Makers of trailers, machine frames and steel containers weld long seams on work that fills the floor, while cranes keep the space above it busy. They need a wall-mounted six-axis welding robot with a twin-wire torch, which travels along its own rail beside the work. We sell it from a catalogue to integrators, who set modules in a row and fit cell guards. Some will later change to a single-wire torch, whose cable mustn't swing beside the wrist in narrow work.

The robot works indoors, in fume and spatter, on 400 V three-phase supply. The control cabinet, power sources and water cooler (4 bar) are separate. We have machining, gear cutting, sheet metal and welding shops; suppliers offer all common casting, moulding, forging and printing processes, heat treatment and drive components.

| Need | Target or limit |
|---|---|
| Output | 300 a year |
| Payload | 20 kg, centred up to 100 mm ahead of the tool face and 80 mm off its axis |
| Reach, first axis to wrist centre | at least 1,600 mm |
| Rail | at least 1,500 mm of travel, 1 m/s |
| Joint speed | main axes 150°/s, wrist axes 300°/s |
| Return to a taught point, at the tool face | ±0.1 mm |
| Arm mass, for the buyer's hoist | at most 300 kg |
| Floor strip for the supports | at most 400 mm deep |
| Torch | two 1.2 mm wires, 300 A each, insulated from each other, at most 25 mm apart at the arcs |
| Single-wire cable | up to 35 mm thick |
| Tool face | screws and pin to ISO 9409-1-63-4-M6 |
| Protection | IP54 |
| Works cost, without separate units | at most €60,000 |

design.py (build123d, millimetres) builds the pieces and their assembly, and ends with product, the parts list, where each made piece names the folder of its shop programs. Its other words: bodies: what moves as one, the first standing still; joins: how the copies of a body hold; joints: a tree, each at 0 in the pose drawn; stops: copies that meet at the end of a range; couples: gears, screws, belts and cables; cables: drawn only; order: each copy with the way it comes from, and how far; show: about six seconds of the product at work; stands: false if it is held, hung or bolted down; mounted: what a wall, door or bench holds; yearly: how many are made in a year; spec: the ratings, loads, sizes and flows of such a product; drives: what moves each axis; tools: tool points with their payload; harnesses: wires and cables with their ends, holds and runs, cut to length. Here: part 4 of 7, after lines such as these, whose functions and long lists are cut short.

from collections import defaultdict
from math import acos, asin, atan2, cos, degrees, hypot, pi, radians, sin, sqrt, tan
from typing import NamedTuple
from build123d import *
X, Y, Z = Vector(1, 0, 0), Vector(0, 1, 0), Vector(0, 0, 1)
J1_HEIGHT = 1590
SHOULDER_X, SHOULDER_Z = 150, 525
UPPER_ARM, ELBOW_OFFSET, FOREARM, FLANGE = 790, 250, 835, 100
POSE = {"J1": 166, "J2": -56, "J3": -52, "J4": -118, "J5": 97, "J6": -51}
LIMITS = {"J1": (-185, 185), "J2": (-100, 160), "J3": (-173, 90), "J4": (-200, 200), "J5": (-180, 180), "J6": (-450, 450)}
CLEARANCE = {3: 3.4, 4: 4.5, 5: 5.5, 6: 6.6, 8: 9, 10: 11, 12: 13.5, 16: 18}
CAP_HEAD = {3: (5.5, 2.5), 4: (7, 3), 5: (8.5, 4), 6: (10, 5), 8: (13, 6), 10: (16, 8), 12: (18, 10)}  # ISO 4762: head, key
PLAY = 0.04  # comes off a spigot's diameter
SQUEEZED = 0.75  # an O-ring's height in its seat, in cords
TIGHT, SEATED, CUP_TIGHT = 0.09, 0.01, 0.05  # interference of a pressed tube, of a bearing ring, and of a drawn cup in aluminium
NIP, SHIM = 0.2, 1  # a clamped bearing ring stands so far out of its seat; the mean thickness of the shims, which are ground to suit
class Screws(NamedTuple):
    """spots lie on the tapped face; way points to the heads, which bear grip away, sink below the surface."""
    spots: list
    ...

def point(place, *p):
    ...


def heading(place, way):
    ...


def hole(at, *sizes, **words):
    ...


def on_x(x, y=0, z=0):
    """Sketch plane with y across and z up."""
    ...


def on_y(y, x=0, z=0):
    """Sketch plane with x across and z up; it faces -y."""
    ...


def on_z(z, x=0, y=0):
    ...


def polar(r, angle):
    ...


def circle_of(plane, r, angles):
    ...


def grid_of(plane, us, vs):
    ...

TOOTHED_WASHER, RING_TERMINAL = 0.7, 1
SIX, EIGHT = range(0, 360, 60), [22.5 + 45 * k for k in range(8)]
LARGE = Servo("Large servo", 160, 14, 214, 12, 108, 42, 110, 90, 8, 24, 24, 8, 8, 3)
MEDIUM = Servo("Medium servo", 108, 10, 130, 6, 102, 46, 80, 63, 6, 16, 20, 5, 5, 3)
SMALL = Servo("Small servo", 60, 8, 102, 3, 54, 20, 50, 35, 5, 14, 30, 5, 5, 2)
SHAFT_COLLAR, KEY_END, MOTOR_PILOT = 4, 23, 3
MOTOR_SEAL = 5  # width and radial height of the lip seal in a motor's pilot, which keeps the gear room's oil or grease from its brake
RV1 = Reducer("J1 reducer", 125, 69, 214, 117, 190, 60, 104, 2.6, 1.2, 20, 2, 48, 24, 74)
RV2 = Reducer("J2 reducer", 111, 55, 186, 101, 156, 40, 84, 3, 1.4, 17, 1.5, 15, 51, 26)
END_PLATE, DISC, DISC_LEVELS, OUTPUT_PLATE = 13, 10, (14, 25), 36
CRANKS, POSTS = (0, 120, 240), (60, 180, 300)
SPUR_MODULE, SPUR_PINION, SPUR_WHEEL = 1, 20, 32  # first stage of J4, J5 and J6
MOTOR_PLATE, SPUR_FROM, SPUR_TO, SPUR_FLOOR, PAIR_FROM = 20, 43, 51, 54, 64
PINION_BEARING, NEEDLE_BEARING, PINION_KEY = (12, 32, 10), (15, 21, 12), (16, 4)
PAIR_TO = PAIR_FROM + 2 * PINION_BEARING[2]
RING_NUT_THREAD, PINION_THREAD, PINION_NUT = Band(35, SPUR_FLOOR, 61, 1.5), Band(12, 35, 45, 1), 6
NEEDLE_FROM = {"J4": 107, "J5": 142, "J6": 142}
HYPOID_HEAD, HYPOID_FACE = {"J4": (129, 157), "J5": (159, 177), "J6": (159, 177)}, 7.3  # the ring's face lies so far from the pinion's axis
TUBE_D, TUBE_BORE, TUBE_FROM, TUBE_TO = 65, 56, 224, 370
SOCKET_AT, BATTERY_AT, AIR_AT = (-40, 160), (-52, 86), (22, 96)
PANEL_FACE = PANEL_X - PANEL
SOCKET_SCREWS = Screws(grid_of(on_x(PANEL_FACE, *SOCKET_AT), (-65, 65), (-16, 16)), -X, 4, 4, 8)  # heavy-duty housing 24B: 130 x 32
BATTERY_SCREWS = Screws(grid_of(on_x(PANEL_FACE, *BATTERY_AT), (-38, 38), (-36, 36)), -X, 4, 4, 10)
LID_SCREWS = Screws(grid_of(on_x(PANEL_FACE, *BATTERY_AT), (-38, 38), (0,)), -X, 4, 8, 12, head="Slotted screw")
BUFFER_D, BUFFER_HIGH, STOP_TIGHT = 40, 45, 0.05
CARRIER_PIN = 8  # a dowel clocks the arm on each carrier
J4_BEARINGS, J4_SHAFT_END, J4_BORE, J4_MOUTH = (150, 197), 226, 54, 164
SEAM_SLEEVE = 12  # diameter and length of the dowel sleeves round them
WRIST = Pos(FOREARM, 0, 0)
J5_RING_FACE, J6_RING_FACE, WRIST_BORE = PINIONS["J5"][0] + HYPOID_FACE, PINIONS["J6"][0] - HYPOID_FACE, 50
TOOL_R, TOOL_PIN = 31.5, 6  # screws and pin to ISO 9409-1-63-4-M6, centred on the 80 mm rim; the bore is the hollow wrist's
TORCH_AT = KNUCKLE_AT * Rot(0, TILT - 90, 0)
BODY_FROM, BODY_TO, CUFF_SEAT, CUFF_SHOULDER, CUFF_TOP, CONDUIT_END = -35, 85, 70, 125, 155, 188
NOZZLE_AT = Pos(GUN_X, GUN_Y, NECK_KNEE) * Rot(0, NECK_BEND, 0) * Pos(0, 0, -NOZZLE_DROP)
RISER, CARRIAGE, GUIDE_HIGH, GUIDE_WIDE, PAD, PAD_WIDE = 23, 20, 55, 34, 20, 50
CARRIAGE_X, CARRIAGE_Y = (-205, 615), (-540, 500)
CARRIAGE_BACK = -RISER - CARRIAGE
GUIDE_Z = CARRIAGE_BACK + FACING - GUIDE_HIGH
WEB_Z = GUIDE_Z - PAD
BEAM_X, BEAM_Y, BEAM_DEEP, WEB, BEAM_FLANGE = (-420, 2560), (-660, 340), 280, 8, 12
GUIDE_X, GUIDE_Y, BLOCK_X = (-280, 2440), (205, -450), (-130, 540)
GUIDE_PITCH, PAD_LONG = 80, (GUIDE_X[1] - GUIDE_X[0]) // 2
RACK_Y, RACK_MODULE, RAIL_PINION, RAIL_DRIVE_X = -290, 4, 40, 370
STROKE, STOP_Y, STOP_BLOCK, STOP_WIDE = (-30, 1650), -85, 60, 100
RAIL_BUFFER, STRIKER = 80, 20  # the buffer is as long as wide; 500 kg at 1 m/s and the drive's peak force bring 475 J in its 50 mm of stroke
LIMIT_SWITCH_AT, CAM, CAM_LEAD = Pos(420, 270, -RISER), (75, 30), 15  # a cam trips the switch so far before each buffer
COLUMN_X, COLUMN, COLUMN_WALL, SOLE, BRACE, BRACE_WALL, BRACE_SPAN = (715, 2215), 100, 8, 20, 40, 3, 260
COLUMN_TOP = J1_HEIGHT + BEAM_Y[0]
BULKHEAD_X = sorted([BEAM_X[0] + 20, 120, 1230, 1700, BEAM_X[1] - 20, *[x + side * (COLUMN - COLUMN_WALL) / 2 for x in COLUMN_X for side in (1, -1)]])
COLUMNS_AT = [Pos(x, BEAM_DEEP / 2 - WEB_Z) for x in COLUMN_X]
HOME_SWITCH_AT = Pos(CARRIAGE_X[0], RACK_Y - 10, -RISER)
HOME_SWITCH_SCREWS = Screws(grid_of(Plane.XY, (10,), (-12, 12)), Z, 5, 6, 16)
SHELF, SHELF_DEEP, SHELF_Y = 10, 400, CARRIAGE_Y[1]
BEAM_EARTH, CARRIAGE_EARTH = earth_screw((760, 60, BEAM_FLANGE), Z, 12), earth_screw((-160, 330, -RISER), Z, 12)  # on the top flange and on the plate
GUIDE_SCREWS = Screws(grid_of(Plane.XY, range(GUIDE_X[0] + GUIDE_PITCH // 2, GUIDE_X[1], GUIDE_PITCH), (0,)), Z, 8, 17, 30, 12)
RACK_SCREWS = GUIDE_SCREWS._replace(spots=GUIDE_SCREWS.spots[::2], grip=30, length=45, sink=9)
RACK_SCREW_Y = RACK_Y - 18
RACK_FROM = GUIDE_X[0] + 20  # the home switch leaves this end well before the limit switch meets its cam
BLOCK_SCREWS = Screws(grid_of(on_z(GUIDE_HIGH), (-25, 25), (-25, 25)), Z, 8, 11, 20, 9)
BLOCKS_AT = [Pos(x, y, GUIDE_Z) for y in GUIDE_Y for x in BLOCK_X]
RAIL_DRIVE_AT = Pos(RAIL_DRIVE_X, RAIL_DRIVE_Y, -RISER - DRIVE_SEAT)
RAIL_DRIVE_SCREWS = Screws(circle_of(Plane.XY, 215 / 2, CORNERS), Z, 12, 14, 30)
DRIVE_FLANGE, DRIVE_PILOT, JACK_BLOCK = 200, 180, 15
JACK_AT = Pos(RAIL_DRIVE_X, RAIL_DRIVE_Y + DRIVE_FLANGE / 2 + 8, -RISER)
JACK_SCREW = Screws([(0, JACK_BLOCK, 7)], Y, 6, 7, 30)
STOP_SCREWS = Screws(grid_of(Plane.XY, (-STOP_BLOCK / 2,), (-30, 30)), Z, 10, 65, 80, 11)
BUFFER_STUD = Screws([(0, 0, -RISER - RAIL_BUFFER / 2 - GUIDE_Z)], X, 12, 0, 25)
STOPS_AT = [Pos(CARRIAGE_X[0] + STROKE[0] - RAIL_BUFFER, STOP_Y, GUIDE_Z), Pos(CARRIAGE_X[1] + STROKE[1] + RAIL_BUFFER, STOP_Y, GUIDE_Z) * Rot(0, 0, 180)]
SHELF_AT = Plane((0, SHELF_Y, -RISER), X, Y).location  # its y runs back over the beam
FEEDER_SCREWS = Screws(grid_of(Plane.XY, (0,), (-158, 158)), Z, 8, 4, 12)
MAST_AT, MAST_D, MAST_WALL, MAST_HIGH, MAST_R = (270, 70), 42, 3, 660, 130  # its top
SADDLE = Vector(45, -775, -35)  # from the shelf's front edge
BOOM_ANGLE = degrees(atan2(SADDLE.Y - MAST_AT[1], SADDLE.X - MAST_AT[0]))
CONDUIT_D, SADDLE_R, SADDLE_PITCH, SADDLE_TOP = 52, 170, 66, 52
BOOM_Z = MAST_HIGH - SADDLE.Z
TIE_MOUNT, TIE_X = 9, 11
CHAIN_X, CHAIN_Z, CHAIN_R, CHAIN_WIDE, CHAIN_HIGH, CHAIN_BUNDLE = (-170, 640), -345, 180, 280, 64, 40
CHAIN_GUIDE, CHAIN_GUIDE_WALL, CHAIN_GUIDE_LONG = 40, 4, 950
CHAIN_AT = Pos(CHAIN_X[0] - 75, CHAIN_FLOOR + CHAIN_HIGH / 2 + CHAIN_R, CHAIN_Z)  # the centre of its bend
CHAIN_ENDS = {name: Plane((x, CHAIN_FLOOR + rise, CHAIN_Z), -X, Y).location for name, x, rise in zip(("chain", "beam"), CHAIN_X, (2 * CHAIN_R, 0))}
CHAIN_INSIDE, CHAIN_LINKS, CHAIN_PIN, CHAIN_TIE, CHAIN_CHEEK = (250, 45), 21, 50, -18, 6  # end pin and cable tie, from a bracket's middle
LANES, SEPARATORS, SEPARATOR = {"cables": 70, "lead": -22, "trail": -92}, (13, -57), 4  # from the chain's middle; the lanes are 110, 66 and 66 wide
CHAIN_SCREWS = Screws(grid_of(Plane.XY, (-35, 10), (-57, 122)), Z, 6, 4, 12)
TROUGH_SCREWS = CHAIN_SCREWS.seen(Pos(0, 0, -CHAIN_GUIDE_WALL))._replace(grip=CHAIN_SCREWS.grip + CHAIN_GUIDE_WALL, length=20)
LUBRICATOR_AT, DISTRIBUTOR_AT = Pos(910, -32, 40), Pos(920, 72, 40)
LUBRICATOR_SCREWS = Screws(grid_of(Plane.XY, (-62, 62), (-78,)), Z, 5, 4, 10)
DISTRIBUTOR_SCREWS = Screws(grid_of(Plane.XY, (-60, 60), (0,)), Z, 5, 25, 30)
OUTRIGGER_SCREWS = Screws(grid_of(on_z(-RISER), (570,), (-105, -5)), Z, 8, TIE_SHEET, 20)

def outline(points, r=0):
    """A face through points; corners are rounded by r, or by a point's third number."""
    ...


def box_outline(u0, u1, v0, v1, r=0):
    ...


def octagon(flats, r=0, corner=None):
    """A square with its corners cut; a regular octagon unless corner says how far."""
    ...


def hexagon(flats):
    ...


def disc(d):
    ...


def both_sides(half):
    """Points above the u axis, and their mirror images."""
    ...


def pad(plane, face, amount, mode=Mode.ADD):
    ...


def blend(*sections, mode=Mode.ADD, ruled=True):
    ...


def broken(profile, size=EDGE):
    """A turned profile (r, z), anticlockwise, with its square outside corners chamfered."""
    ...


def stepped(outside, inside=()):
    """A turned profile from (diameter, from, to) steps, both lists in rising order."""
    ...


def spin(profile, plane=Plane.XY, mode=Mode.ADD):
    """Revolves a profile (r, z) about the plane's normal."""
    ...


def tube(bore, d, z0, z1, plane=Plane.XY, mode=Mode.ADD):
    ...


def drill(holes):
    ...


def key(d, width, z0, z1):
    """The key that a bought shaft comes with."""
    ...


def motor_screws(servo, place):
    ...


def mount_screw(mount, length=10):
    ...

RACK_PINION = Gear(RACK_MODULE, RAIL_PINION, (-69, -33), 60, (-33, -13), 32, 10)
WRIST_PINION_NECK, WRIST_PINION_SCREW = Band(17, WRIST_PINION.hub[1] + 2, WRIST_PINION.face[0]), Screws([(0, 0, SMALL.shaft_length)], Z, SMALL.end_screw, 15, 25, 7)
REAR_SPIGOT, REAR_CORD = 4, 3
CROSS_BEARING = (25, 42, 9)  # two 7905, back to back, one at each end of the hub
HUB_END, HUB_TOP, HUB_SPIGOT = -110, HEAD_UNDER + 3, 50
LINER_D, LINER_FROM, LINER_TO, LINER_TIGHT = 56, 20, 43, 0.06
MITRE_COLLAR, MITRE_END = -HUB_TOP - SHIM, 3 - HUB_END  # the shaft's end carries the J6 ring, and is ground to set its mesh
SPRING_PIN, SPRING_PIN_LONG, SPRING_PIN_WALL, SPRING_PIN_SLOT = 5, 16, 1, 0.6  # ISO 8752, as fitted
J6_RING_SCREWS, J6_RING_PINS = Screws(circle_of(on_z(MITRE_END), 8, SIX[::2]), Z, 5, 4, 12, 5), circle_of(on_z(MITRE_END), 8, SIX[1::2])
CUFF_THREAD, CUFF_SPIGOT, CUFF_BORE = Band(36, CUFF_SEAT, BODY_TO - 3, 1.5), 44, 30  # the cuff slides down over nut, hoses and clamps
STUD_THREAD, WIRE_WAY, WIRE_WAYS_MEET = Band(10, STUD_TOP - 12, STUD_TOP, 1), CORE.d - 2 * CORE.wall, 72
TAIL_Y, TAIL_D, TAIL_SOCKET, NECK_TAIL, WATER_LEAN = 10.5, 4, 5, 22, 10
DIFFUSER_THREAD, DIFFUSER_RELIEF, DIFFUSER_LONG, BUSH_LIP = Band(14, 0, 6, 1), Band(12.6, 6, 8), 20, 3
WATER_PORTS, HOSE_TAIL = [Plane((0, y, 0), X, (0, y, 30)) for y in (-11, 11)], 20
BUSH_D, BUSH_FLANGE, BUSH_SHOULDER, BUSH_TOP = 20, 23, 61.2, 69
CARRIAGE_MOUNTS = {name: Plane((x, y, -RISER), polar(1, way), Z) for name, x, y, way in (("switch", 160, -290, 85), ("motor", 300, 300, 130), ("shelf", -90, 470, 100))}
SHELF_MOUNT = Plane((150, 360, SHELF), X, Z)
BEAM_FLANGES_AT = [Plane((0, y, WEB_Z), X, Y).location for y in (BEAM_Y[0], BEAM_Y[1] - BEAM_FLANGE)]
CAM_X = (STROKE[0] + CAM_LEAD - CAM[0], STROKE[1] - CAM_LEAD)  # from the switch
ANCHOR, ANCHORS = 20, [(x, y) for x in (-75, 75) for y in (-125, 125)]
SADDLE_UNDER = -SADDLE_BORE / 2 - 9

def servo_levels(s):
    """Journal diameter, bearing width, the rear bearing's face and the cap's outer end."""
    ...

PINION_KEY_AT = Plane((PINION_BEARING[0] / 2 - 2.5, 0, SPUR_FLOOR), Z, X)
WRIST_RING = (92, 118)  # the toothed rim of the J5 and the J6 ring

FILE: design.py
def make_j6_hypoid_ring():
    nose, back, seat = SHIM - HUB_END, MITRE_END + J6_RING_SCREWS.grip + J6_RING_SCREWS.sink, (CROSS_BEARING[0] + PLAY) / 2
    inner, outer = (d / 2 for d in WRIST_RING)
    with BuildPart() as ring:
        spin([(0, MITRE_END), (seat, MITRE_END), (seat, nose), (15, nose), (24, back - 6), (inner, back - 6), (inner, -J6_RING_FACE), (outer, -J6_RING_FACE), (outer, back), (0, back)])
        drill(J6_RING_SCREWS.passed() + [hole(at, -Z, SPRING_PIN, back - MITRE_END, through=True) for at in J6_RING_PINS])
    return ring.part


def make_needle_bearing():
    """The needles are drawn as one ring with their cup."""
    bore, outside, width = NEEDLE_BEARING
    with BuildPart() as bearing:
        spin(stepped([(outside, 0, width)], [(bore + 0.8, 0, 1.5), (bore + 0.02, 1.5, width - 1.5), (bore + 0.8, width - 1.5, width)]))
    return bearing.part


# bore, outside, width, what is bought, grams
BEARINGS = {"Centre bearing": (80, 100, 10, "thin section bearing 80 x 100 x 10, radial, 15 kN", 150),
            "J4 bearing": (100, 125, 13, "thin section bearing 100 x 125 x 13, angular contact, 18.3 kN", 306),
            "Pinion bearing": (*PINION_BEARING, "angular contact ball bearing 7201 B, 12 x 32 x 10, 7.6 kN, ground for a preloaded back-to-back pair", 36),
            "Cross shaft bearing": (*CROSS_BEARING, "angular contact ball bearing 7905, 25 x 42 x 9, 7.8 kN", 43)}
# Shaft, outside, width; the slim ones are made to the maker's order.
SEALS = {"J1 tube seal": (TUBE_D + TIGHT, 90, 8), "J4 front seal": (110, 125, 8), "J4 rear seal": (62, 80, 8), "J5 seal": (80, 94, 6), "J6 front seal": (80, 100, 10), "J6 rear seal": (LINER_D + LINER_TIGHT, 64, 4)}
O_RINGS = {f"{s.name} O-ring": (s.pilot - 2 * s.cord, s.cord) for s in (LARGE, MEDIUM, SMALL)} | {"Rear cover O-ring": (J4_MOUTH - 2 * REAR_CORD, REAR_CORD)}


def make_bearing_ring(name, inner):
    """The rolling elements are drawn with the outer ring."""
    bore, outside, width = BEARINGS[name][:3]
    split = bore + 0.32 * (outside - bore)
    with BuildPart() as ring:
        if inner:
            spin(broken([(bore / 2, 0), (split / 2, 0), (split / 2, width), (bore / 2, width)], 0.4))
        else:
            spin(broken([((0.36 * bore + 0.64 * outside) / 2, 0), (outside / 2, 0), (outside / 2, width), ((0.36 * bore + 0.64 * outside) / 2, width)], 0.4))
            tube(split + 0.1, outside - 2, 0.6, width - 0.6)
    return ring.part


WRIST_BEARING_D = 70  # bore
WRIST_BEARING_OD = 100  # outer diameter
WRIST_BEARING_B = 13  # width
WRIST_BEARING_PITCH = 84.2  # rollers' circle
WRIST_BEARING_ROLLER = 4.9  # roller diameter, about
WRIST_BEARING_SEAM = 100  # diameter at which the split shows


def make_wrist_bearing_outer_ring():
    p, h, c = WRIST_BEARING_PITCH / 2, WRIST_BEARING_ROLLER * 0.707, WRIST_BEARING_B / 2
    with BuildPart() as ring:
        with BuildSketch(Plane.XZ):
            with BuildLine():  # the V is the rollers' track
                Polyline((p + 0.25, 0), (WRIST_BEARING_OD / 2, 0), (WRIST_BEARING_OD / 2, WRIST_BEARING_B), (p + 0.25, WRIST_BEARING_B), (p + 0.25, c + h), (p + 0.25 + h, c), (p + 0.25, c - h), close=True)
            make_face()
        revolve(axis=Axis.Z)
        chamfer(ring.edges().filter_by(GeomType.CIRCLE).group_by(SortBy.RADIUS)[-1], WRIST_BEARING_B * 0.05)
        with BuildSketch(Plane.XZ):
            with Locations((WRIST_BEARING_SEAM / 2, c)):
                Rectangle(0.8, WRIST_BEARING_B * 0.04)
        revolve(axis=Axis.Z, mode=Mode.SUBTRACT)
    return ring.part


def make_wrist_bearing_inner_ring():
    p, h, c = WRIST_BEARING_PITCH / 2, WRIST_BEARING_ROLLER * 0.707, WRIST_BEARING_B / 2
    with BuildPart() as ring:
        with BuildSketch(Plane.XZ):
            with BuildLine():  # the row of crossed rollers is drawn as one ridge on this ring
                Polyline((WRIST_BEARING_D / 2, 0), (p - 0.25, 0), (p - 0.25, c - h), (p, c - h), (p + h, c), (p, c + h), (p - 0.25, c + h), (p - 0.25, WRIST_BEARING_B), (WRIST_BEARING_D / 2, WRIST_BEARING_B), close=True)
            make_face()
        revolve(axis=Axis.Z)
        chamfer(ring.edges().filter_by(GeomType.CIRCLE).group_by(SortBy.RADIUS)[0], WRIST_BEARING_B * 0.05)
        with BuildSketch(Plane.XZ):
            with Locations((WRIST_BEARING_SEAM / 2, c)):
                Rectangle(0.8, WRIST_BEARING_B * 0.04)
        revolve(axis=Axis.Z, mode=Mode.SUBTRACT)
    return ring.part


def make_lip_seal(shaft, outside, width):
    """Its lip presses 0.3 into the shaft's size."""
    r, room = shaft / 2, (outside - shaft) / 2
    section = [(0.9, 0), (1, 0.12), (1, 1), (0.72, 1), (0.72, 0.3), (0.36, 0.3), (0.4, 0.95), (0.23, 0.95), (-0.3 / room, 0.72), (0.2, 0.28), (0.22, 0)]
    with BuildPart() as seal:
        spin([(r + a * room, b * width) for a, b in section])
    return seal.part


def make_o_ring(bore, cord):
    with BuildPart() as ring:
        Torus((bore + cord) / 2, cord / 2)
    return ring.part


def make_screw(head, m, length):
    r = m / 2
    shank = [(0, -length), (r - 0.5, -length), (r, 0.5 - length)]
    with BuildPart() as screw:
        if head == "Screw":
            d, socket = CAP_HEAD[m]
            spin(shank + [(r, 0), (d / 2, 0), (d / 2, 0.9 * m), (d / 2 - 0.1 * m, m), (0, m)])
            pad(on_z(m), hexagon(socket), -0.55 * m, Mode.SUBTRACT)
        elif head == "Button screw":
            spin(shank + [(r, 0), (0.95 * m, 0), (0.95 * m, 0.1 * m), (0.75 * m, 0.38 * m), (0.42 * m, 0.55 * m), (0, 0.55 * m)])
            pad(on_z(0.55 * m), hexagon(0.6 * m), -0.4 * m, Mode.SUBTRACT)
        elif head == "Countersunk screw":
            spin(shank + [(r, -0.62 * m), (1.12 * m, 0), (0, 0)])
            pad(Plane.XY, hexagon(0.6 * m), -0.45 * m, Mode.SUBTRACT)
        elif head in ("Set screw", "Screw plug"):  # the plug without its taper
            spin(shank + [(r, 0), (0, 0)])
            pad(Plane.XY, hexagon(r), -r, Mode.SUBTRACT)
        elif head == "Hexagon bolt":
            spin(shank + [(r, 0), (0, 0)])
            pad(Plane.XY, hexagon(1.5 * m), 0.625 * m)
        elif head == "Slotted screw":
            spin(shank + [(r, 0), (m, 0), (m, 3), (0, 3)])
            pad(on_z(3), box_outline(-m, m, -0.6, 0.6), -1.2, Mode.SUBTRACT)
        elif head == "Sight glass":
            spin(shank + [(r, 0), (14, 0), (14, 2), (13, 3), (9, 3), (8, 1.5), (0, 1.5)])
        else:
            spin(shank + [(r, 0), (12.5, 0), (12.5, 4), (7, 8), (0, 8)])
            with Locations(on_y(0, 0, 23)):
                Torus(17.5, 4.6)
    return screw.part


def make_washer(bore, outside, thickness):
    with BuildPart() as washer:
        tube(bore, outside, 0, thickness)
    return washer.part

def make_spring_pin():
    with BuildPart() as pin:
        Cylinder(SPRING_PIN / 2, SPRING_PIN_LONG)
        chamfer(pin.edges().filter_by(GeomType.CIRCLE), SPRING_PIN_WALL / 2)
        Cylinder(SPRING_PIN / 2 - SPRING_PIN_WALL, SPRING_PIN_LONG, mode=Mode.SUBTRACT)
        with Locations((0, -SPRING_PIN / 2)):
            Box(SPRING_PIN_SLOT, SPRING_PIN, SPRING_PIN_LONG, mode=Mode.SUBTRACT)
    return pin.part


def make_toothed_washer():
    with BuildPart() as washer:
        with BuildSketch():
            Circle(11 / 2)
            Circle(6.4 / 2, mode=Mode.SUBTRACT)
            with PolarLocations(11 / 2, 8):
                Rectangle(2.4, 1.6, mode=Mode.SUBTRACT)
        extrude(amount=TOOTHED_WASHER)
    return washer.part


def make_nut(thread, flats, high):
    with BuildPart() as nut:
        pad(Plane.XY, hexagon(flats) - disc(thread), high)
    return nut.part


def make_floor_anchor():
    """Stud, washer and nut; what lies in the floor is left out"""
    with BuildPart() as anchor:
        spin(stepped([(ANCHOR, 0, SOLE), (37, SOLE, SOLE + 3), (ANCHOR, SOLE + 3, SOLE + 32)]))
        pad(on_z(SOLE + 3), hexagon(1.5 * ANCHOR), 18)
    return anchor.part


def make_rod(d, z0, z1):
    with BuildPart() as rod:
        spin(stepped([(d, z0, z1)]))
    return rod.part


HANGER_STUDS = [(SADDLE_UNDER - 10, SADDLE_TOP), (BOOM_Z - MAST_D / 2, BOOM_Z + MAST_D / 2 + 10)]


def make_hanger_rope():
    """It swings with the conduits, but is drawn stiff"""
    low, high = HANGER_STUDS
    with BuildPart() as rope:
        spin(stepped([(6, *low), (10, low[1], low[1] + 30), (4, low[1] + 30, high[0] - 30), (10, high[0] - 30, high[0]), (6, *high)]))
    return rope.part


def make_lock_nut():
    with BuildPart() as nut:
        add(make_nut(6, 10, 5.2))
        spin([(3, 5.2), (4.7, 5.2), (4, 7), (3, 7)])
    return nut.part


def make_gas_diffuser():
    rim = 15
    with BuildPart() as diffuser:
        spin(stepped([(BUSH_D, 0, rim - 3), (BUSH_FLANGE, rim - 3, rim), (BUSH_D - 0.4, rim, DIFFUSER_LONG)],
                     [(DIFFUSER_THREAD.d, 0, DIFFUSER_THREAD.end), (16.4, DIFFUSER_THREAD.end, rim - 1), (DIFFUSER_THREAD.d + 0.3, rim - 1, DIFFUSER_LONG)]))
        drill([hole((*polar(BUSH_D / 2, a + 30), 9), Vector(*polar(1, a + 30)), 2.5, 2, through=True) for a in SIX])
    return diffuser.part


def make_hose_tail():
    with BuildPart() as tail:
        spin(stepped([(5.9, -8, 3), (12, 3, HOSE_TAIL)], [(4, -8, HOSE_TAIL)]))
    return tail.part


def make_neck_tail():
    r = TAIL_D / 2
    with BuildPart() as tail:
        spin([(r - 0.5, -TAIL_SOCKET), (r, -TAIL_SOCKET), (r, NECK_TAIL - 4), (r + 0.4, NECK_TAIL - 4), (r - 0.1, NECK_TAIL), (r - 0.5, NECK_TAIL)])
    return tail.part


WATER_HOSE, HOSE_END, HOSE_CLAMP = 6, (8, NECK_TAIL + 2), (11, 16)  # along the tail
UNION_NUT, NIPPLE_D, NIPPLE_FLANGE, FERRULE = 13, 7.4, 2, (14, 32)  # from the stud's end
UNION_THREAD = 9


def make_power_cable_end():
    """The nut draws its flange on the stud's end face."""
    with BuildPart() as nipple:
        for step in ((8.8, 0, NIPPLE_FLANGE), (NIPPLE_D, NIPPLE_FLANGE, FERRULE[0]), (13, *FERRULE)):
            tube(WIRE_WAY, *step)
    return nipple.part


def make_power_cable_nut():
    with BuildPart() as nut:
        pad(on_z(-UNION_THREAD), hexagon(UNION_NUT) - disc(STUD_THREAD.d), UNION_THREAD + NIPPLE_FLANGE)
        pad(on_z(NIPPLE_FLANGE), hexagon(UNION_NUT) - disc(NIPPLE_D + 0.1), 2.5)
    return nut.part


CONDUIT_NECK, RIB_PITCH = 49, 6


def make_conduit_end():
    """The conduit is ribbed like this all along"""
    ribs = [(CONDUIT_D / 2 + rise, z + along) for z in range(CUFF_SHOULDER + 15, CONDUIT_END, RIB_PITCH) for rise, along in ((-2, 0.5), (-2, 2), (0.5, 3), (0.5, RIB_PITCH - 0.5))]
    bore = CUFF_SPIGOT / 2 - 0.2
    with BuildPart() as conduit:
        spin([(bore, CUFF_SHOULDER), (CONDUIT_NECK / 2, CUFF_SHOULDER), (CONDUIT_NECK / 2, CUFF_SHOULDER + 15), *ribs, (CONDUIT_D / 2, CONDUIT_END), (bore, CONDUIT_END)])
    return conduit.part


def make_ear_clamp(d, z0, z1, band, ear):
    """Closed on a hose of that diameter."""
    with BuildPart() as clamp:
        pad(on_z(z0), box_outline(-ear, ear, 0, d / 2 + ear, band) - box_outline(band - ear, ear - band, d / 2 + band, d / 2 + ear - band), z1 - z0)
        tube(0, d - 0.4 + 2 * band, z0, z1)
        tube(0, d - 0.4, z0, z1, mode=Mode.SUBTRACT)
    return clamp.part


def make_cable_grommet():
    r = TUBE_BORE / 2
    with BuildPart() as grommet:
        spin([(r - 2, -12), (r - 0.5, -12), (r + 0.2, -10), (r + 0.2, 0), (r + 4, 0), (r + 4, 4, 2), (r - 2, 4, 3)])
    return grommet.part


def make_tie_mount():
    with BuildPart() as mount:
        pad(Plane.XY, box_outline(-16, 16, -8, 8, 2), TIE_MOUNT)
        for x in (-TIE_X, TIE_X):
            pad(on_y(8, x), box_outline(-2.8, 2.8, 3.5, 6), 16, Mode.SUBTRACT)
        drill([hole((0, 0, TIE_MOUNT), Z, 10.5, TIE_MOUNT - 3, "flat"), hole((0, 0, 3), Z, CLEARANCE[5], 3, through=True)])
    return mount.part


def make_buffer(seat):
    """It is stretched over its pin."""
    with BuildPart() as buffer:
        spin(stepped([(BUFFER_D, 0, BUFFER_HIGH)], [(seat.d - 0.5, 0, BUFFER_HIGH)]))
    return buffer.part


def make_rail_buffer():
    r, stud = RAIL_BUFFER / 2, BUFFER_STUD.m / 2
    with BuildPart() as buffer:
        spin([(0, -BUFFER_STUD.length), (stud, -BUFFER_STUD.length), (stud, 0), (r, 0), (r, RAIL_BUFFER, 8), (0, RAIL_BUFFER)])
    return buffer.part


def make_chain_bracket():
    """An end link of the energy chain, with the comb to which the cables are tied."""
    half, r = CHAIN_WIDE / 2, CHAIN_HIGH / 2
    comb, floor = on_z(r - CHAIN_BUNDLE / 2), CHAIN_SCREWS.grip
    with BuildPart() as bracket:
        pad(on_y(half), outline([(-50, 0), (CHAIN_PIN + r, 0, r), (CHAIN_PIN + r, CHAIN_HIGH, r), (-10, CHAIN_HIGH), (-50, 20)]), CHAIN_WIDE)
        pad(on_y(half - CHAIN_CHEEK), outline([(-55, floor), (18, floor), (18, -1), (90, -1), (90, 70), (-55, 70)]), CHAIN_WIDE - 2 * CHAIN_CHEEK, Mode.SUBTRACT)
        pad(comb, box_outline(-5, 4, -half, half), -4)
        for y in [lane + aside for lane in LANES.values() for aside in (-22, 0, 22)]:
            pad(comb, box_outline(CHAIN_TIE - 10, 0, y - 5, y + 5), -4)
        drill(CHAIN_SCREWS.passed())
    return bracket.part


def make_energy_chain():
    """Two bands of links with their rungs and separators, from end pin to end pin. It rolls over with the carriage; its links are drawn as one piece, as they lie at home"""
    upper, lower = [(x - CHAIN_PIN - CHAIN_AT.position.X, y) for x, y in zip(CHAIN_X, (CHAIN_R, -CHAIN_R))]
    (room, clear), r, wide = CHAIN_INSIDE, CHAIN_HIGH / 2, CHAIN_WIDE - 2 * CHAIN_CHEEK
    way = Wire([Edge.make_line(upper, (0, CHAIN_R)), Edge.make_three_point_arc((0, CHAIN_R), (-CHAIN_R, 0), (0, -CHAIN_R)), Edge.make_line((0, -CHAIN_R), lower)])
    outer, inner = [[(upper[0], a), (-a, a, a), (-a, -a, a), (lower[0], -a)] for a in (CHAIN_R + r, CHAIN_R - r)]
    rungs, pins = [[Plane(way @ (k / CHAIN_LINKS / 2), way % (k / CHAIN_LINKS / 2), Z).offset(-wide / 2) for k in range(first, 2 * CHAIN_LINKS, 2)] for first in (1, 2)]
    with BuildPart() as chain:
        for side in (1, -1):
            pad(on_z(side * wide / 2), outline(outer + inner[::-1]), side * (room - wide) / 2)
        extrude([at * Rot(0, 0, turn) * box_outline(-9, 9, clear / 2, r - 4) for at in rungs for turn in (0, 180)], wide, dir=Z)
        extrude([at.offset((wide - SEPARATOR) / 2 + z) * box_outline(-9, 9, -clear / 2, clear / 2) for at in rungs for z in SEPARATORS], SEPARATOR, dir=Z)
        extrude([at * Rot(0, 0, turn) * outline([(0, r - 14), (6, r + 1), (-6, r + 1)]) for at in pins for turn in (0, 180)], wide, dir=Z, mode=Mode.SUBTRACT)
    return chain.part


CARTRIDGE_AT = LUBRICATOR_AT * on_y(-62, 0, 32).location


def make_lubricator():
    with BuildPart() as pump:
        pad(Plane.XY, box_outline(-72, 72, -88, 62, 6), LUBRICATOR_SCREWS.grip)
        pad(Plane.XY, box_outline(-70, 70, -62, 62, 6), 62)
        pad(on_z(62, 5, 36), box_outline(-34, 34, -14, 14, 2), -2, Mode.SUBTRACT)  # the display
        drill(LUBRICATOR_SCREWS.passed())
    return pump.part


def make_distributor():
    with BuildPart() as block:
        pad(Plane.XY, box_outline(-70, 70, -15, 15, 2), DISTRIBUTOR_SCREWS.grip)
        for x in range(-40, 41, 20):
            pad(on_y(15, x, 12), hexagon(12), -12)
        drill(DISTRIBUTOR_SCREWS.passed())
    return block.part


LIMIT_FACE, LIMIT_SOCKET = GUIDE_Z + RISER + 4, 22


def make_limit_switch():
    with BuildPart() as switch:
        spin(stepped([(18, LIMIT_FACE, 10), (12, 10, LIMIT_SOCKET)]))
    return switch.part


def make_tube_plug():
    with BuildPart() as tube_plug:
        spin(stepped([(MAST_D - 2 * MAST_WALL + TIGHT, -15, 0), (MAST_D, 0, 4)], [(MAST_D - 12, -15, 0), (0, 0, 4)]))
    return tube_plug.part


def make_base_socket():
    with BuildPart() as socket:
        pad(Plane.XY, box_outline(-70, 70, -22, 22, 4), 4)
        pad(Plane.XY, box_outline(-56, 56, -21, 21, 4), 28)
        pad(Plane.XY, box_outline(-53, 53, -17, 17, 2), -6)
        drill(SOCKET_SCREWS.seen(on_panel(SOCKET_AT).inverse()).passed())
    return socket.part


GLANDS, HOOD_HIGH = (-26, 26), 122


def make_connector_hood():
    with BuildPart() as hood:
        blend((on_z(28), box_outline(-58, 58, -22, 22, 5)), (on_z(96), box_outline(-54, 54, -20, 20, 7)))
        for x in GLANDS:
            pad(on_z(96, x), hexagon(32), 9)
            spin([(0, 105), (14, 105), (14, 116), (11, HOOD_HIGH), (0, HOOD_HIGH)], on_z(0, x))
        for side in (1, -1):
            pad(on_z(30, side * 48), box_outline(-15, 15, -25, 25, 4), 9)
    return hood.part


CELLS = grid_of(Plane.XY, (-14, 14), (-14, 14))


def on_panel(at):
    return Plane((PANEL_FACE, *at), -Y, -X).location


def make_battery_box():
    with BuildPart() as box:
        pad(Plane.XY, box_outline(-44, 44, -42, 42, 4), 4)
        pad(Plane.XY, box_outline(-30, 30, -30, 30, 5), -49)
        drill([hole(at + Z * 4, Z, 26.6, 50, "flat") for at in CELLS] + [h for screws in (BATTERY_SCREWS, LID_SCREWS) for h in screws.seen(on_panel(BATTERY_AT).inverse()).passed()])
    return box.part


def make_battery_lid():
    with BuildPart() as lid:
        pad(on_z(4), outline(both_sides([(-44, 30), (-32, 30), (-32, 41), (32, 41), (32, 30), (44, 30)]), 2), 4)
        pad(on_x(-43), outline([(-29, 8), (29, 8), (24, 12), (-24, 12)]), 86)
        for turn in (0, 180):
            pad(on_z(8).rotated((0, 0, turn)), outline([(28, 0, 8), (46, -24), (46, 24)]), 4, Mode.SUBTRACT)
        drill(LID_SCREWS.seen(on_panel(BATTERY_AT).inverse()).passed())
    return lid.part


def make_air_union():
    with BuildPart() as union:
        pad(Plane.XY, hexagon(17), 8)
        tube(0, 12, -16, 18)
        tube(0, 4, -16, 18, mode=Mode.SUBTRACT)
    return union.part


def make_io_socket():
    with BuildPart() as socket:
        spin(stepped([(20, -10, 0), (26, 0, 3), (23, 3, 20)]))
        tube(0, 18, 8, 20, mode=Mode.SUBTRACT)
    return socket.part


def guide_section(play=0):
    half = GUIDE_WIDE / 2 + play
    return outline([(v, u) for u, v in both_sides([(-play, half), (10 + play, half), (14, half - 4.5), (19, half - 4.5), (23 - play, half), (29 + play, half)])])


def make_guide_rail():
    with BuildPart() as rail:
        pad(on_x(GUIDE_X[0]), guide_section(), GUIDE_X[1] - GUIDE_X[0])
        drill(GUIDE_SCREWS.passed())
    return rail.part


def make_guide_block():
    with BuildPart() as block:
        pad(on_x(-40), box_outline(-35, 35, 7.5, GUIDE_HIGH), 80)
        pad(on_x(-56), box_outline(-34, 34, 8, GUIDE_HIGH - 2), 112)
        pad(on_x(-56), guide_section(0.05), 112, Mode.SUBTRACT)
        drill(BLOCK_SCREWS.tapped())
    return block.part


def make_rack():
    pitch, line, slope = pi * RACK_MODULE, RACK_Y - RACK_SCREW_Y, tan(radians(20))
    first = RAIL_DRIVE_X - (RAIL_DRIVE_X - RACK_FROM - 5) // pitch * pitch
    gaps = [first + k * pitch for k in range(int((GUIDE_X[1] - first - 5) / pitch) + 1)]
    teeth = [(x + side * (pitch / 4 + 0.05 + high * slope), line + high) for x in gaps
             for side, high in ((-1, RACK_MODULE), (-1, -1.25 * RACK_MODULE), (1, -1.25 * RACK_MODULE), (1, RACK_MODULE))]
    with BuildPart() as rack:
        pad(Plane.XY, outline([(RACK_FROM, -GUIDE_WIDE / 2), (RACK_FROM, line + RACK_MODULE), *teeth, (GUIDE_X[1], line + RACK_MODULE), (GUIDE_X[1], -GUIDE_WIDE / 2)]), 39)
        drill(RACK_SCREWS.passed())
    return rack.part


RAIL_SOCKETS = [Vector(x, 288, 115) for x in (20, -20)]


def make_rail_gearmotor():
    with BuildPart() as case:
        pad(Plane.XY, box_outline(*[-DRIVE_FLANGE / 2, DRIVE_FLANGE / 2] * 2, 10), RAIL_DRIVE_SCREWS.grip)
        spin(stepped([(90, -8, -4), (DRIVE_PILOT, -4, 0), (116, 0, 85)]))
        pad(on_z(85), octagon(124, 4, 34), 112)
        spin(stepped([(112, 190, 204), (64, 204, 212)]))
        tube(0, 46, 208, 212, mode=Mode.SUBTRACT)
        drill([hole(at, Z, 9, 4, "flat") for at in circle_of(on_z(204), 46, EIGHT)])
        pad(on_y(50, 0, 140), octagon(108, 2), 58 - RAIL_SOCKETS[0].Y)
        for at, d in zip(RAIL_SOCKETS, (28, 17)):
            pad(Plane(at, X, -Y), disc(d), 8)
        tube(0, 40.1, -8, 70, mode=Mode.SUBTRACT)
        drill(RAIL_DRIVE_SCREWS.passed())
    return case.part


RAIL_END_SCREW = Screws([(0, 0, RACK_PINION.ends[0])], -Z, 8, 3, 20)


def make_rail_output_shaft():
    low, high = RACK_PINION.ends
    with BuildPart() as shaft:
        spin(stepped([(RACK_PINION.bore - 0.02, low, high), (40, high, 69.8)]))
        key(RACK_PINION.bore, RACK_PINION.key, low + 3, high - 3)
        drill(RAIL_END_SCREW.tapped())
    return shaft.part


def make_home_switch():
    """Its face looks at the rack, whose end it finds."""
    with BuildPart() as switch:
        pad(on_z(-24), box_outline(-82, -42, -20, 20, 3), 54)
        pad(Plane.XY, box_outline(-50, 18, -19, 19, 3), 6)
        pad(on_x(-42, 0, 20), disc(14), 12)
        drill(HOME_SWITCH_SCREWS.passed())
    return switch.part


FEEDER_NOSE = Vector(0, -172, 78)
# What each feeder takes at its back: kind, diameter, place of its coupling
SUPPLIES = {"current": ("welding cable 95 mm2, chain flex", 20, (-35, 85)), "wire": ("wire liner hose 12x6", 12, (0, 78)), "gas": ("PU gas hose 8x5", 8, (35, 85)),
            "flow": ("blue water hose 10x6", 10, (-18, 125)), "return": ("red water hose 10x6", 10, (18, 125))}
FEEDER_BACK, FEEDER_COUPLING = 140, 10


def make_wire_feeder():
    with BuildPart() as feeder:
        pad(Plane.XY, box_outline(-66, 66, -168, 168, 8), 4)
        pad(on_x(-70), outline([(-140, 4), (140, 4), (140, 170, 20), (-90, 170, 20), (-140, 125, 20)]), 140)
        pad(on_y(-130, 0, FEEDER_NOSE.Z), disc(CONDUIT_D + 6), -130 - FEEDER_NOSE.Y)
        pad(on_x(-70, 30, 85), disc(90), -8)
        for _, d, at in SUPPLIES.values():
            pad(on_y(FEEDER_BACK, *at), hexagon(d + 8), -FEEDER_COUPLING)
        drill(FEEDER_SCREWS.passed())
    return feeder.part


# =========================================================================================== frames of the links, in the pose
RAIL = Plane((0, 0, J1_HEIGHT), X, -Y).location
BASE = Plane((0, 0, J1_HEIGHT), -Z, -Y).location
TURRET = BASE * Rot(0, 0, POSE["J1"])
ARM = TURRET * Pos(SHOULDER_X, 0, SHOULDER_Z) * Rot(0, POSE["J2"], 0)
ELBOW = ARM * Pos(0, 0, UPPER_ARM) * Rot(0, POSE["J3"], 0)
J4_LINE = ELBOW * Pos(0, 0, ELBOW_OFFSET)
FORE = J4_LINE * Rot(POSE["J4"], 0, 0)
CHEEK = FORE * WRIST
HEAD = CHEEK * Rot(0, POSE["J5"], 0)
TOOL = HEAD * Rot(POSE["J6"], 0, 0)
TORCH = TOOL * TORCH_AT
NOZZLE = TORCH * NOZZLE_AT
DECK = RAIL * SHELF_AT
SADDLE_AT = DECK * Pos(SADDLE) * Rot(0, 0, 10)

# =========================================================================================== copies, joints and order of assembly
PLACES, BODIES = defaultdict(list), defaultdict(list)
JOINS, JOINTS, COUPLES = [], [], []


def fit(piece, body, place, on=None, by="press"):
    PLACES[piece].append(place)
    copy = f"{piece}-{len(PLACES[piece])}"
    BODIES[body].append(copy)
    JOINS.extend([copy, other, by] for other in ([on] if isinstance(on, str) else on or []))
    return copy


def put(copies, frame=None, way=Z, travel=60):
    step = {"put": [copies] if isinstance(copies, str) else copies}
    return step | {"from": heading(frame, way), "travel": travel} if frame else step


def group(name, steps, frame, way, travel):
    return [{"group": name, "steps": steps}, put("@" + name, frame, way, travel)]


def screw_in(screws, body, *frames):
    copies = [fit(screws.name, body, frame * place) for frame in frames for place in screws.places()]
    return put(copies, frames[0], screws.way, screws.length + screws.sink + 5)


def washer_and_screw(washer, thickness, screws, body, frame):
    washers = [fit(washer, body, frame * place * Pos(0, 0, -thickness)) for place in screws.places()]
    return [put(washers, frame, screws.way, 20), screw_in(screws, body, frame)]


def bearing(name, place, housing, shaft):
    """housing and shaft: (body, copy)."""
    return [fit(f"{name} {ring} ring", body, place, copy) for ring, (body, copy) in (("outer", housing), ("inner", shaft))]


def hinge(name, on, frame, axis=Z, moves=None):
    joint = {"name": name, "type": "hinge", "on": on, "moves": moves or name, "at": frame.position, "axis": heading(frame, axis)}
    JOINTS.append(joint | {"range": [limit - POSE[name] for limit in LIMITS[name]]} if name in LIMITS else joint)


def couple(follows, drive, ratio, follower, driver, unit=False):
    COUPLES.append({"follows": follows, "drive": drive, "ratio": ratio, "between": [follower, driver]} | ({"unit": True} if unit else {}))


def tie_mounts(mounts, body, frame, travel=20, length=10):
    steps = []
    for name, mount in mounts.items():
        TIES[name] = (fit("Tie mount", body, frame * mount.location), frame * mount.location)
        steps += [put(TIES[name][0], frame, mount.z_dir, travel), screw_in(mount_screw(mount, length), body, frame)]
    return steps


def motor_seal(s, body, place):
    return put(fit(f"{s.name} O-ring", body, place * Pos(0, 0, MOTOR_PILOT + SQUEEZED * s.cord / 2)), place, -Z, 60)


MOTORS, TIES, EARTHS = {}, {}, {}


def servo(joint, s, body, place, rotor):
    parts = {part: fit(f"{s.name} {part}", body, place) for part in ("case", "stator", "brake", "encoder", "cap")}
    parts["seal"] = fit(f"{s.name} seal", body, place * Pos(0, 0, MOTOR_PILOT - MOTOR_SEAL))
    parts["rotor"] = fit(f"{s.name} rotor", f"{joint} rotor", rotor)
    bearings = [fit(f"{s.name} bearing", body, place * Pos(0, 0, z)) for z in (-4, servo_levels(s)[2])]
    hinge(f"{joint} rotor", body, place)
    MOTORS[joint] = parts | {"size": s, "place": place}
    return [*parts.values(), *bearings]


def reducer(joint, rv, case, carrier, sense, turned):
    """case and carrier: (body, place); the carrier stands turned from the case, and turns by sense with the joint."""
    copies = [fit(f"{rv.name} case", *case), fit(f"{rv.name} carrier", *carrier), fit(f"{rv.name} seal", case[0], case[1] * Pos(0, 0, OUTPUT_PLATE + 15) * Rot(180, 0, 0))]
    copies += [fit(f"{rv.name} main bearing", case[0], case[1] * Pos(0, 0, z)) for z in (END_PLATE - 8.8, OUTPUT_PLATE)]
    if rv is RV1:
        copies.append(fit("J1 reducer centre bearing", *carrier))
    spin_angle, sun = -rv.pins * turned, f"{rv.name} {'centre' if rv is RV1 else 'input'} gear-1"
    for k, at in enumerate(circle_of(Plane.XY, rv.crank_r, CRANKS), 1):
        name, place = f"{joint} crank {k}", carrier[1] * Pos(at) * Rot(0, 0, spin_angle)
        copies.append(fit(f"{rv.name} crank", name, place))
        hinge(name, carrier[0], place * Pos(0, 0, END_PLATE / 2))
        couple(name, joint, -rv.pins * sense, copies[-1], sun, unit=True)
    for k, level in enumerate(DISC_LEVELS):
        name, place = f"{joint} disc {k + 1}", carrier[1] * Pos(*polar(rv.throw, spin_angle + 180 * k), level)
        copies.append(fit(f"{rv.name} disc", name, place * Rot(0, 0, 180 * k)))
        hinge(name, f"{joint} crank 3", place * Pos(*polar(rv.crank_r, CRANKS[2]), DISC / 2))
        couple(name, f"{joint} crank 3", -1, copies[-1], f"{rv.name} crank-3", unit=True)
    return copies


def coaxial_drive(joint, s, rv, body, place, sense, turned, screw):
    """The J2 or J3 motor, with the reducer's input gear on its shaft."""
    rotor, moving = place * Rot(0, 0, rv.ratio * turned + (180 if rv is RV2 else 0)), f"{joint} rotor"
    steps = [put(servo(joint, s, body, place, rotor)), put(fit(f"{rv.name} input gear", moving, rotor), place, Z, 40), screw_in(screw, moving, rotor)]
    couple(moving, joint, rv.ratio * sense, f"{rv.name} input gear-1", f"{rv.name} crank-1", unit=True)
    return [motor_seal(s, body, place), *group(f"{joint} motor", steps, place, -Z, 110), screw_in(motor_screws(s, Location()), body, place)]


def toward(place, other):
    """place, turned about its z until x points at other."""
    aim = point(place.inverse(), other.position)
    return place * Rot(0, 0, degrees(atan2(aim.Y, aim.X)))


WHEELS = {}


def hypoid_pinion(joint, housing, place, motor):
    """The ring nut clamps the outer rings of the bearing pair, and the shaft's nut the inner ones, which closes their ground-in preload."""
    body, moving, shaft = housing[0], f"{joint} pinion", toward(place, motor) * Rot(0, 0, 180 / SPUR_WHEEL)
    pinion, WHEELS[joint] = fit(f"{joint} hypoid pinion", moving, shaft), fit("Wrist wheel", moving, shaft)
    hinge(moving, body, place * Pos(0, 0, PAIR_TO - 5))
    steps = [put(pinion), *[put(bearing("Pinion bearing", place * Pos(0, 0, z), housing, (moving, pinion)), place, -Z, 55) for z in (PAIR_TO - PINION_BEARING[2], PAIR_FROM)],
             put(fit("Pinion key", moving, shaft * PINION_KEY_AT.location), shaft, X, 10)]
    return [put(fit("Needle bearing", body, place * Pos(0, 0, NEEDLE_FROM[joint]), housing[1]), place, -Z, NEEDLE_FROM[joint]), put(fit("Pinion shim", body, place * Pos(0, 0, PAIR_TO)), place, -Z, 70),
            *group(f"{joint} pinion", steps, place, -Z, HYPOID_HEAD[joint][1]), put(fit("Ring nut", body, place), place, -Z, 50), put(WHEELS[joint], place, -Z, 50),
            put(fit("Pinion nut", moving, shaft * Pos(0, 0, SPUR_FROM - PINION_NUT)), place, -Z, 30)]


def wrist_motor(joint, body, place, wheel):
    moving, rotor = f"{joint} rotor", toward(place, wheel)
    motor, pinion = servo(joint, SMALL, body, place, rotor), fit("Wrist pinion", moving, rotor)
    couple(moving, f"{joint} pinion", -SPUR_WHEEL / SPUR_PINION, pinion, WHEELS[joint])
    steps = [put(motor), put(pinion, place, Z, 35), screw_in(WRIST_PINION_SCREW, moving, rotor)]
    return [motor_seal(SMALL, body, place), *group(f"{joint} motor", steps, place, -Z, 60), screw_in(motor_screws(SMALL, Location()), body, place)]


DOWELS = {"Dowel": (5, 16), "Flange pin": (TOOL_PIN, 16), "Carrier dowel": (CARRIER_PIN, 16), "Base dowel": (12, 30), "Dowel sleeve": (SEAM_SLEEVE, SEAM_SLEEVE)}


def dowels(spots, way, body, frame, into, piece="Dowel"):
    return put([fit(piece, body, frame * Plane(Vector(at) - way * DOWELS[piece][1] / 2, z_dir=way).location, into) for at in spots], frame, way, 20)

def build_rail():
    flanges = [RAIL * at for at in BEAM_FLANGES_AT]
    pads = [RAIL * Pos(0, y, GUIDE_Z) for y in (*GUIDE_Y, RACK_SCREW_Y)]
    steps = [step for k, at in enumerate(COLUMNS_AT, 1) for step in (
        put(fit("Foot plate", "beam", at), at), put(fit("Column", "beam", at, f"Foot plate-{k}", "weld"), at),
        put([fit("Foot rib", "beam", at * Rot(0, 0, turn) * on_x(x - WEB / 2, COLUMN / 2, SOLE).location, [f"Foot plate-{k}", f"Column-{k}"], "weld") for turn in (0, 180) for x in (-30, 30)], at),
        put([fit("Side rib", "beam", at * Rot(0, 0, turn) * on_x(-WEB / 2, COLUMN / 2, SOLE).location, [f"Foot plate-{k}", f"Column-{k}"], "weld") for turn in (90, 270)], at))]
    knee = on_y(0, (COLUMN + BRACE_SPAN) / 2, COLUMN_TOP - BRACE_SPAN / 2).location * Rot(0, 0, 45)
    steps = [*steps, put(fit("Beam flange", "beam", flanges[0], ["Column-1", "Column-2"], "weld"), RAIL, Y),
             *[put(fit("Brace", "beam", at * Rot(0, 0, turn) * knee, [f"Column-{k}", "Beam flange-1"], "weld"), Rot(0, 0, turn) * knee, -Y) for k, at in enumerate(COLUMNS_AT, 1) for turn in (0, 180)],
             put(fit("Beam web", "beam", RAIL * Pos(0, 0, WEB_Z - WEB), "Beam flange-1", "weld"), RAIL, Y),
             put(bulkheads := [fit("Bulkhead", "beam", RAIL * Plane((x - WEB / 2, 0, WEB_Z), -Z, X).location, ["Beam web-1", "Beam flange-1"], "weld") for x in BULKHEAD_X], RAIL, -Z),
             put(fit("Beam flange", "beam", flanges[1], ["Beam web-1", *bulkheads], "weld"), RAIL, Y),
             put(fit("Beam web", "beam", RAIL * Pos(0, 0, WEB_Z - BEAM_DEEP), ["Beam flange-1", "Beam flange-2", bulkheads[0], bulkheads[-1]], "weld"), RAIL, -Z),
             *[put([fit("Guide pad", "beam", at * Pos(x, 0), "Beam web-1", "weld") for at in pads], RAIL, Z) for x in (0, PAD_LONG)],
             put([fit("Stop pad", "beam", RAIL * at, "Beam web-1", "weld") for at in STOPS_AT], RAIL, Z),
             put([fit("Limit cam", "beam", RAIL * LIMIT_SWITCH_AT * Pos(x, 0, WEB_Z + RISER), "Beam web-1", "weld") for x in CAM_X], RAIL, Z),
             put(fit("Chain guide", "beam", RAIL * CHAIN_ENDS["beam"], "Beam flange-2", "weld"), RAIL, Y),
             put([fit("Floor anchor", "beam", at * Pos(*spot)) for at in COLUMNS_AT for spot in ANCHORS]) | {"path": [Z * 150, Y * -600]},
             *chain_end("beam", "beam", TROUGH_SCREWS), *earth_point("beam", BEAM_EARTH, "beam", flanges[1]),
             put([fit("Guide rail", "beam", at) for at in pads[:2]], RAIL, Z), screw_in(GUIDE_SCREWS, "beam", *pads[:2]),
             put(fit("Rack", "beam", pads[2]), RAIL, Z), screw_in(RACK_SCREWS, "beam", pads[2])]
    blocks = [fit("Guide block", "carriage", RAIL * at) for at in BLOCKS_AT]
    steps += [put(blocks[k::2], RAIL, -X, BLOCK_X[k] - GUIDE_X[0] + 70) for k in (1, 0)]
    for at in STOPS_AT:
        steps += [put(fit("Stop block", "beam", RAIL * at), RAIL, Z), screw_in(STOP_SCREWS, "beam", RAIL * at), put(fit("Rail buffer", "beam", RAIL * at * BUFFER_STUD.places()[0]), RAIL * at, X, 30)]
    drive, jack, limit = RAIL * RAIL_DRIVE_AT, RAIL * JACK_AT, RAIL * LIMIT_SWITCH_AT
    carriage = [put(fit("Carriage plate", "carriage", RAIL)), put(fit("Shelf", "carriage", DECK, "Carriage plate-1", "weld"), RAIL, Y),
                put([fit("Gusset", "carriage", RAIL * Plane((x, SHELF_Y, CARRIAGE_BACK), -Z, X).location, ["Carriage plate-1", "Shelf-1"], "weld") for x in (CARRIAGE_X[0] + 15, CARRIAGE_X[1] - 15 - SHELF)], RAIL, -Z),
                put(fit("Mast", "carriage", DECK * Pos(*MAST_AT) * Rot(0, 0, BOOM_ANGLE), "Shelf-1", "weld"), DECK, Z),
                put(fit("Chain post", "carriage", RAIL * CHAIN_ENDS["chain"], "Shelf-1", "weld"), DECK, Z),
                put([fit("Striker", "carriage", RAIL * Pos(x, STOP_Y, CARRIAGE_BACK) * Rot(0, 0, turn), "Carriage plate-1", "weld") for x, turn in zip(CARRIAGE_X, (0, 180))], RAIL, -Z),
                put([fit("Riser plate", "carriage", RAIL, "Carriage plate-1", "weld"), fit("Jack block", "carriage", jack, "Carriage plate-1", "weld")], RAIL, Z),
                put(fit("Home switch", "carriage", RAIL * HOME_SWITCH_AT), RAIL, Z), screw_in(HOME_SWITCH_SCREWS, "carriage", RAIL * HOME_SWITCH_AT),
                *group("jack screw", [put(screw_in(JACK_SCREW, "carriage", jack)["put"]), put(fit("Nut M6", "carriage", jack * Plane(JACK_SCREW.spots[0], X, Y).location), RAIL, -Y, 35)], RAIL, Y, 30),
                *group("limit switch", [put(fit("Limit switch", "carriage", limit)), put(fit("Limit switch nut", "carriage", limit), RAIL, Z, 30)], RAIL, Z, 75),
                put(fit("Limit switch nut", "carriage", limit * Pos(0, 0, -CARRIAGE - 4)), RAIL, -Z),
                *tie_mounts(CARRIAGE_MOUNTS, "carriage", RAIL), *chain_end("chain", "carriage", CHAIN_SCREWS), *tie_mounts({"feeders": SHELF_MOUNT}, "carriage", DECK),
                *earth_point("carriage", CARRIAGE_EARTH, "carriage", RAIL)]
    gearmotor = [put([fit("Rail gearmotor", "carriage", drive), fit("Rail output shaft", "rail pinion", drive)]),
                 put(fit("Rack pinion", "rail pinion", drive), RAIL, -Z, 70), *washer_and_screw("End washer M8", 3, RAIL_END_SCREW, "rail pinion", drive)]
    JOINTS.append({"name": "rail", "type": "slide", "on": "beam", "moves": "carriage", "at": point(RAIL * BLOCKS_AT[0], 0, 0, 20), "axis": X, "range": STROKE})
    hinge("rail pinion", "carriage", drive)
    couple("rail pinion", "rail", -360 / (pi * RACK_MODULE * RAIL_PINION), "Rack pinion-1", "Rack-1")
    return [*steps, *group("carriage", carriage, RAIL, Z, 450), screw_in(BLOCK_SCREWS, "carriage", *[RAIL * at for at in BLOCKS_AT]),
            *group("rail drive", gearmotor, RAIL, Z, 110), screw_in(RAIL_DRIVE_SCREWS, "carriage", drive),
            put(fit("Energy chain", "beam", RAIL * CHAIN_AT), RAIL, -X, CHAIN_GUIDE_LONG + 20),
            put(fit("Outrigger", "carriage", RAIL), RAIL, Z), screw_in(OUTRIGGER_SCREWS, "carriage", RAIL),
            put([fit("Lubricator", "carriage", RAIL * LUBRICATOR_AT), fit("Grease cartridge", "carriage", RAIL * CARTRIDGE_AT)], RAIL, Z), screw_in(LUBRICATOR_SCREWS, "carriage", RAIL * LUBRICATOR_AT),
            put(fit("Grease distributor", "carriage", RAIL * DISTRIBUTOR_AT), RAIL, Z), screw_in(DISTRIBUTOR_SCREWS, "carriage", RAIL * DISTRIBUTOR_AT)]


def chain_end(name, body, screws):
    place = RAIL * CHAIN_ENDS[name]
    TIES[name] = (fit("Chain bracket", body, place), place)
    return [put(TIES[name][0], place), screw_in(screws, body, place)]


def earth_point(name, screw, body, frame):
    steps = [put(fit("Toothed washer", body, frame * Plane(Vector(screw.spots[0]), z_dir=screw.way).location), frame, screw.way, 20), screw_in(screw, body, frame)]
    EARTHS[name] = (steps[1]["put"][0], screw, frame)
    return steps


def hard_stop(joint, seat, body, casting, frame):
    place = frame * Plane(seat.at, z_dir=seat.way).location
    pin = fit(f"{joint} stop pin", body, place, casting)
    return [put(pin, place), put(fit(f"{joint} buffer", body, place, pin), place)]
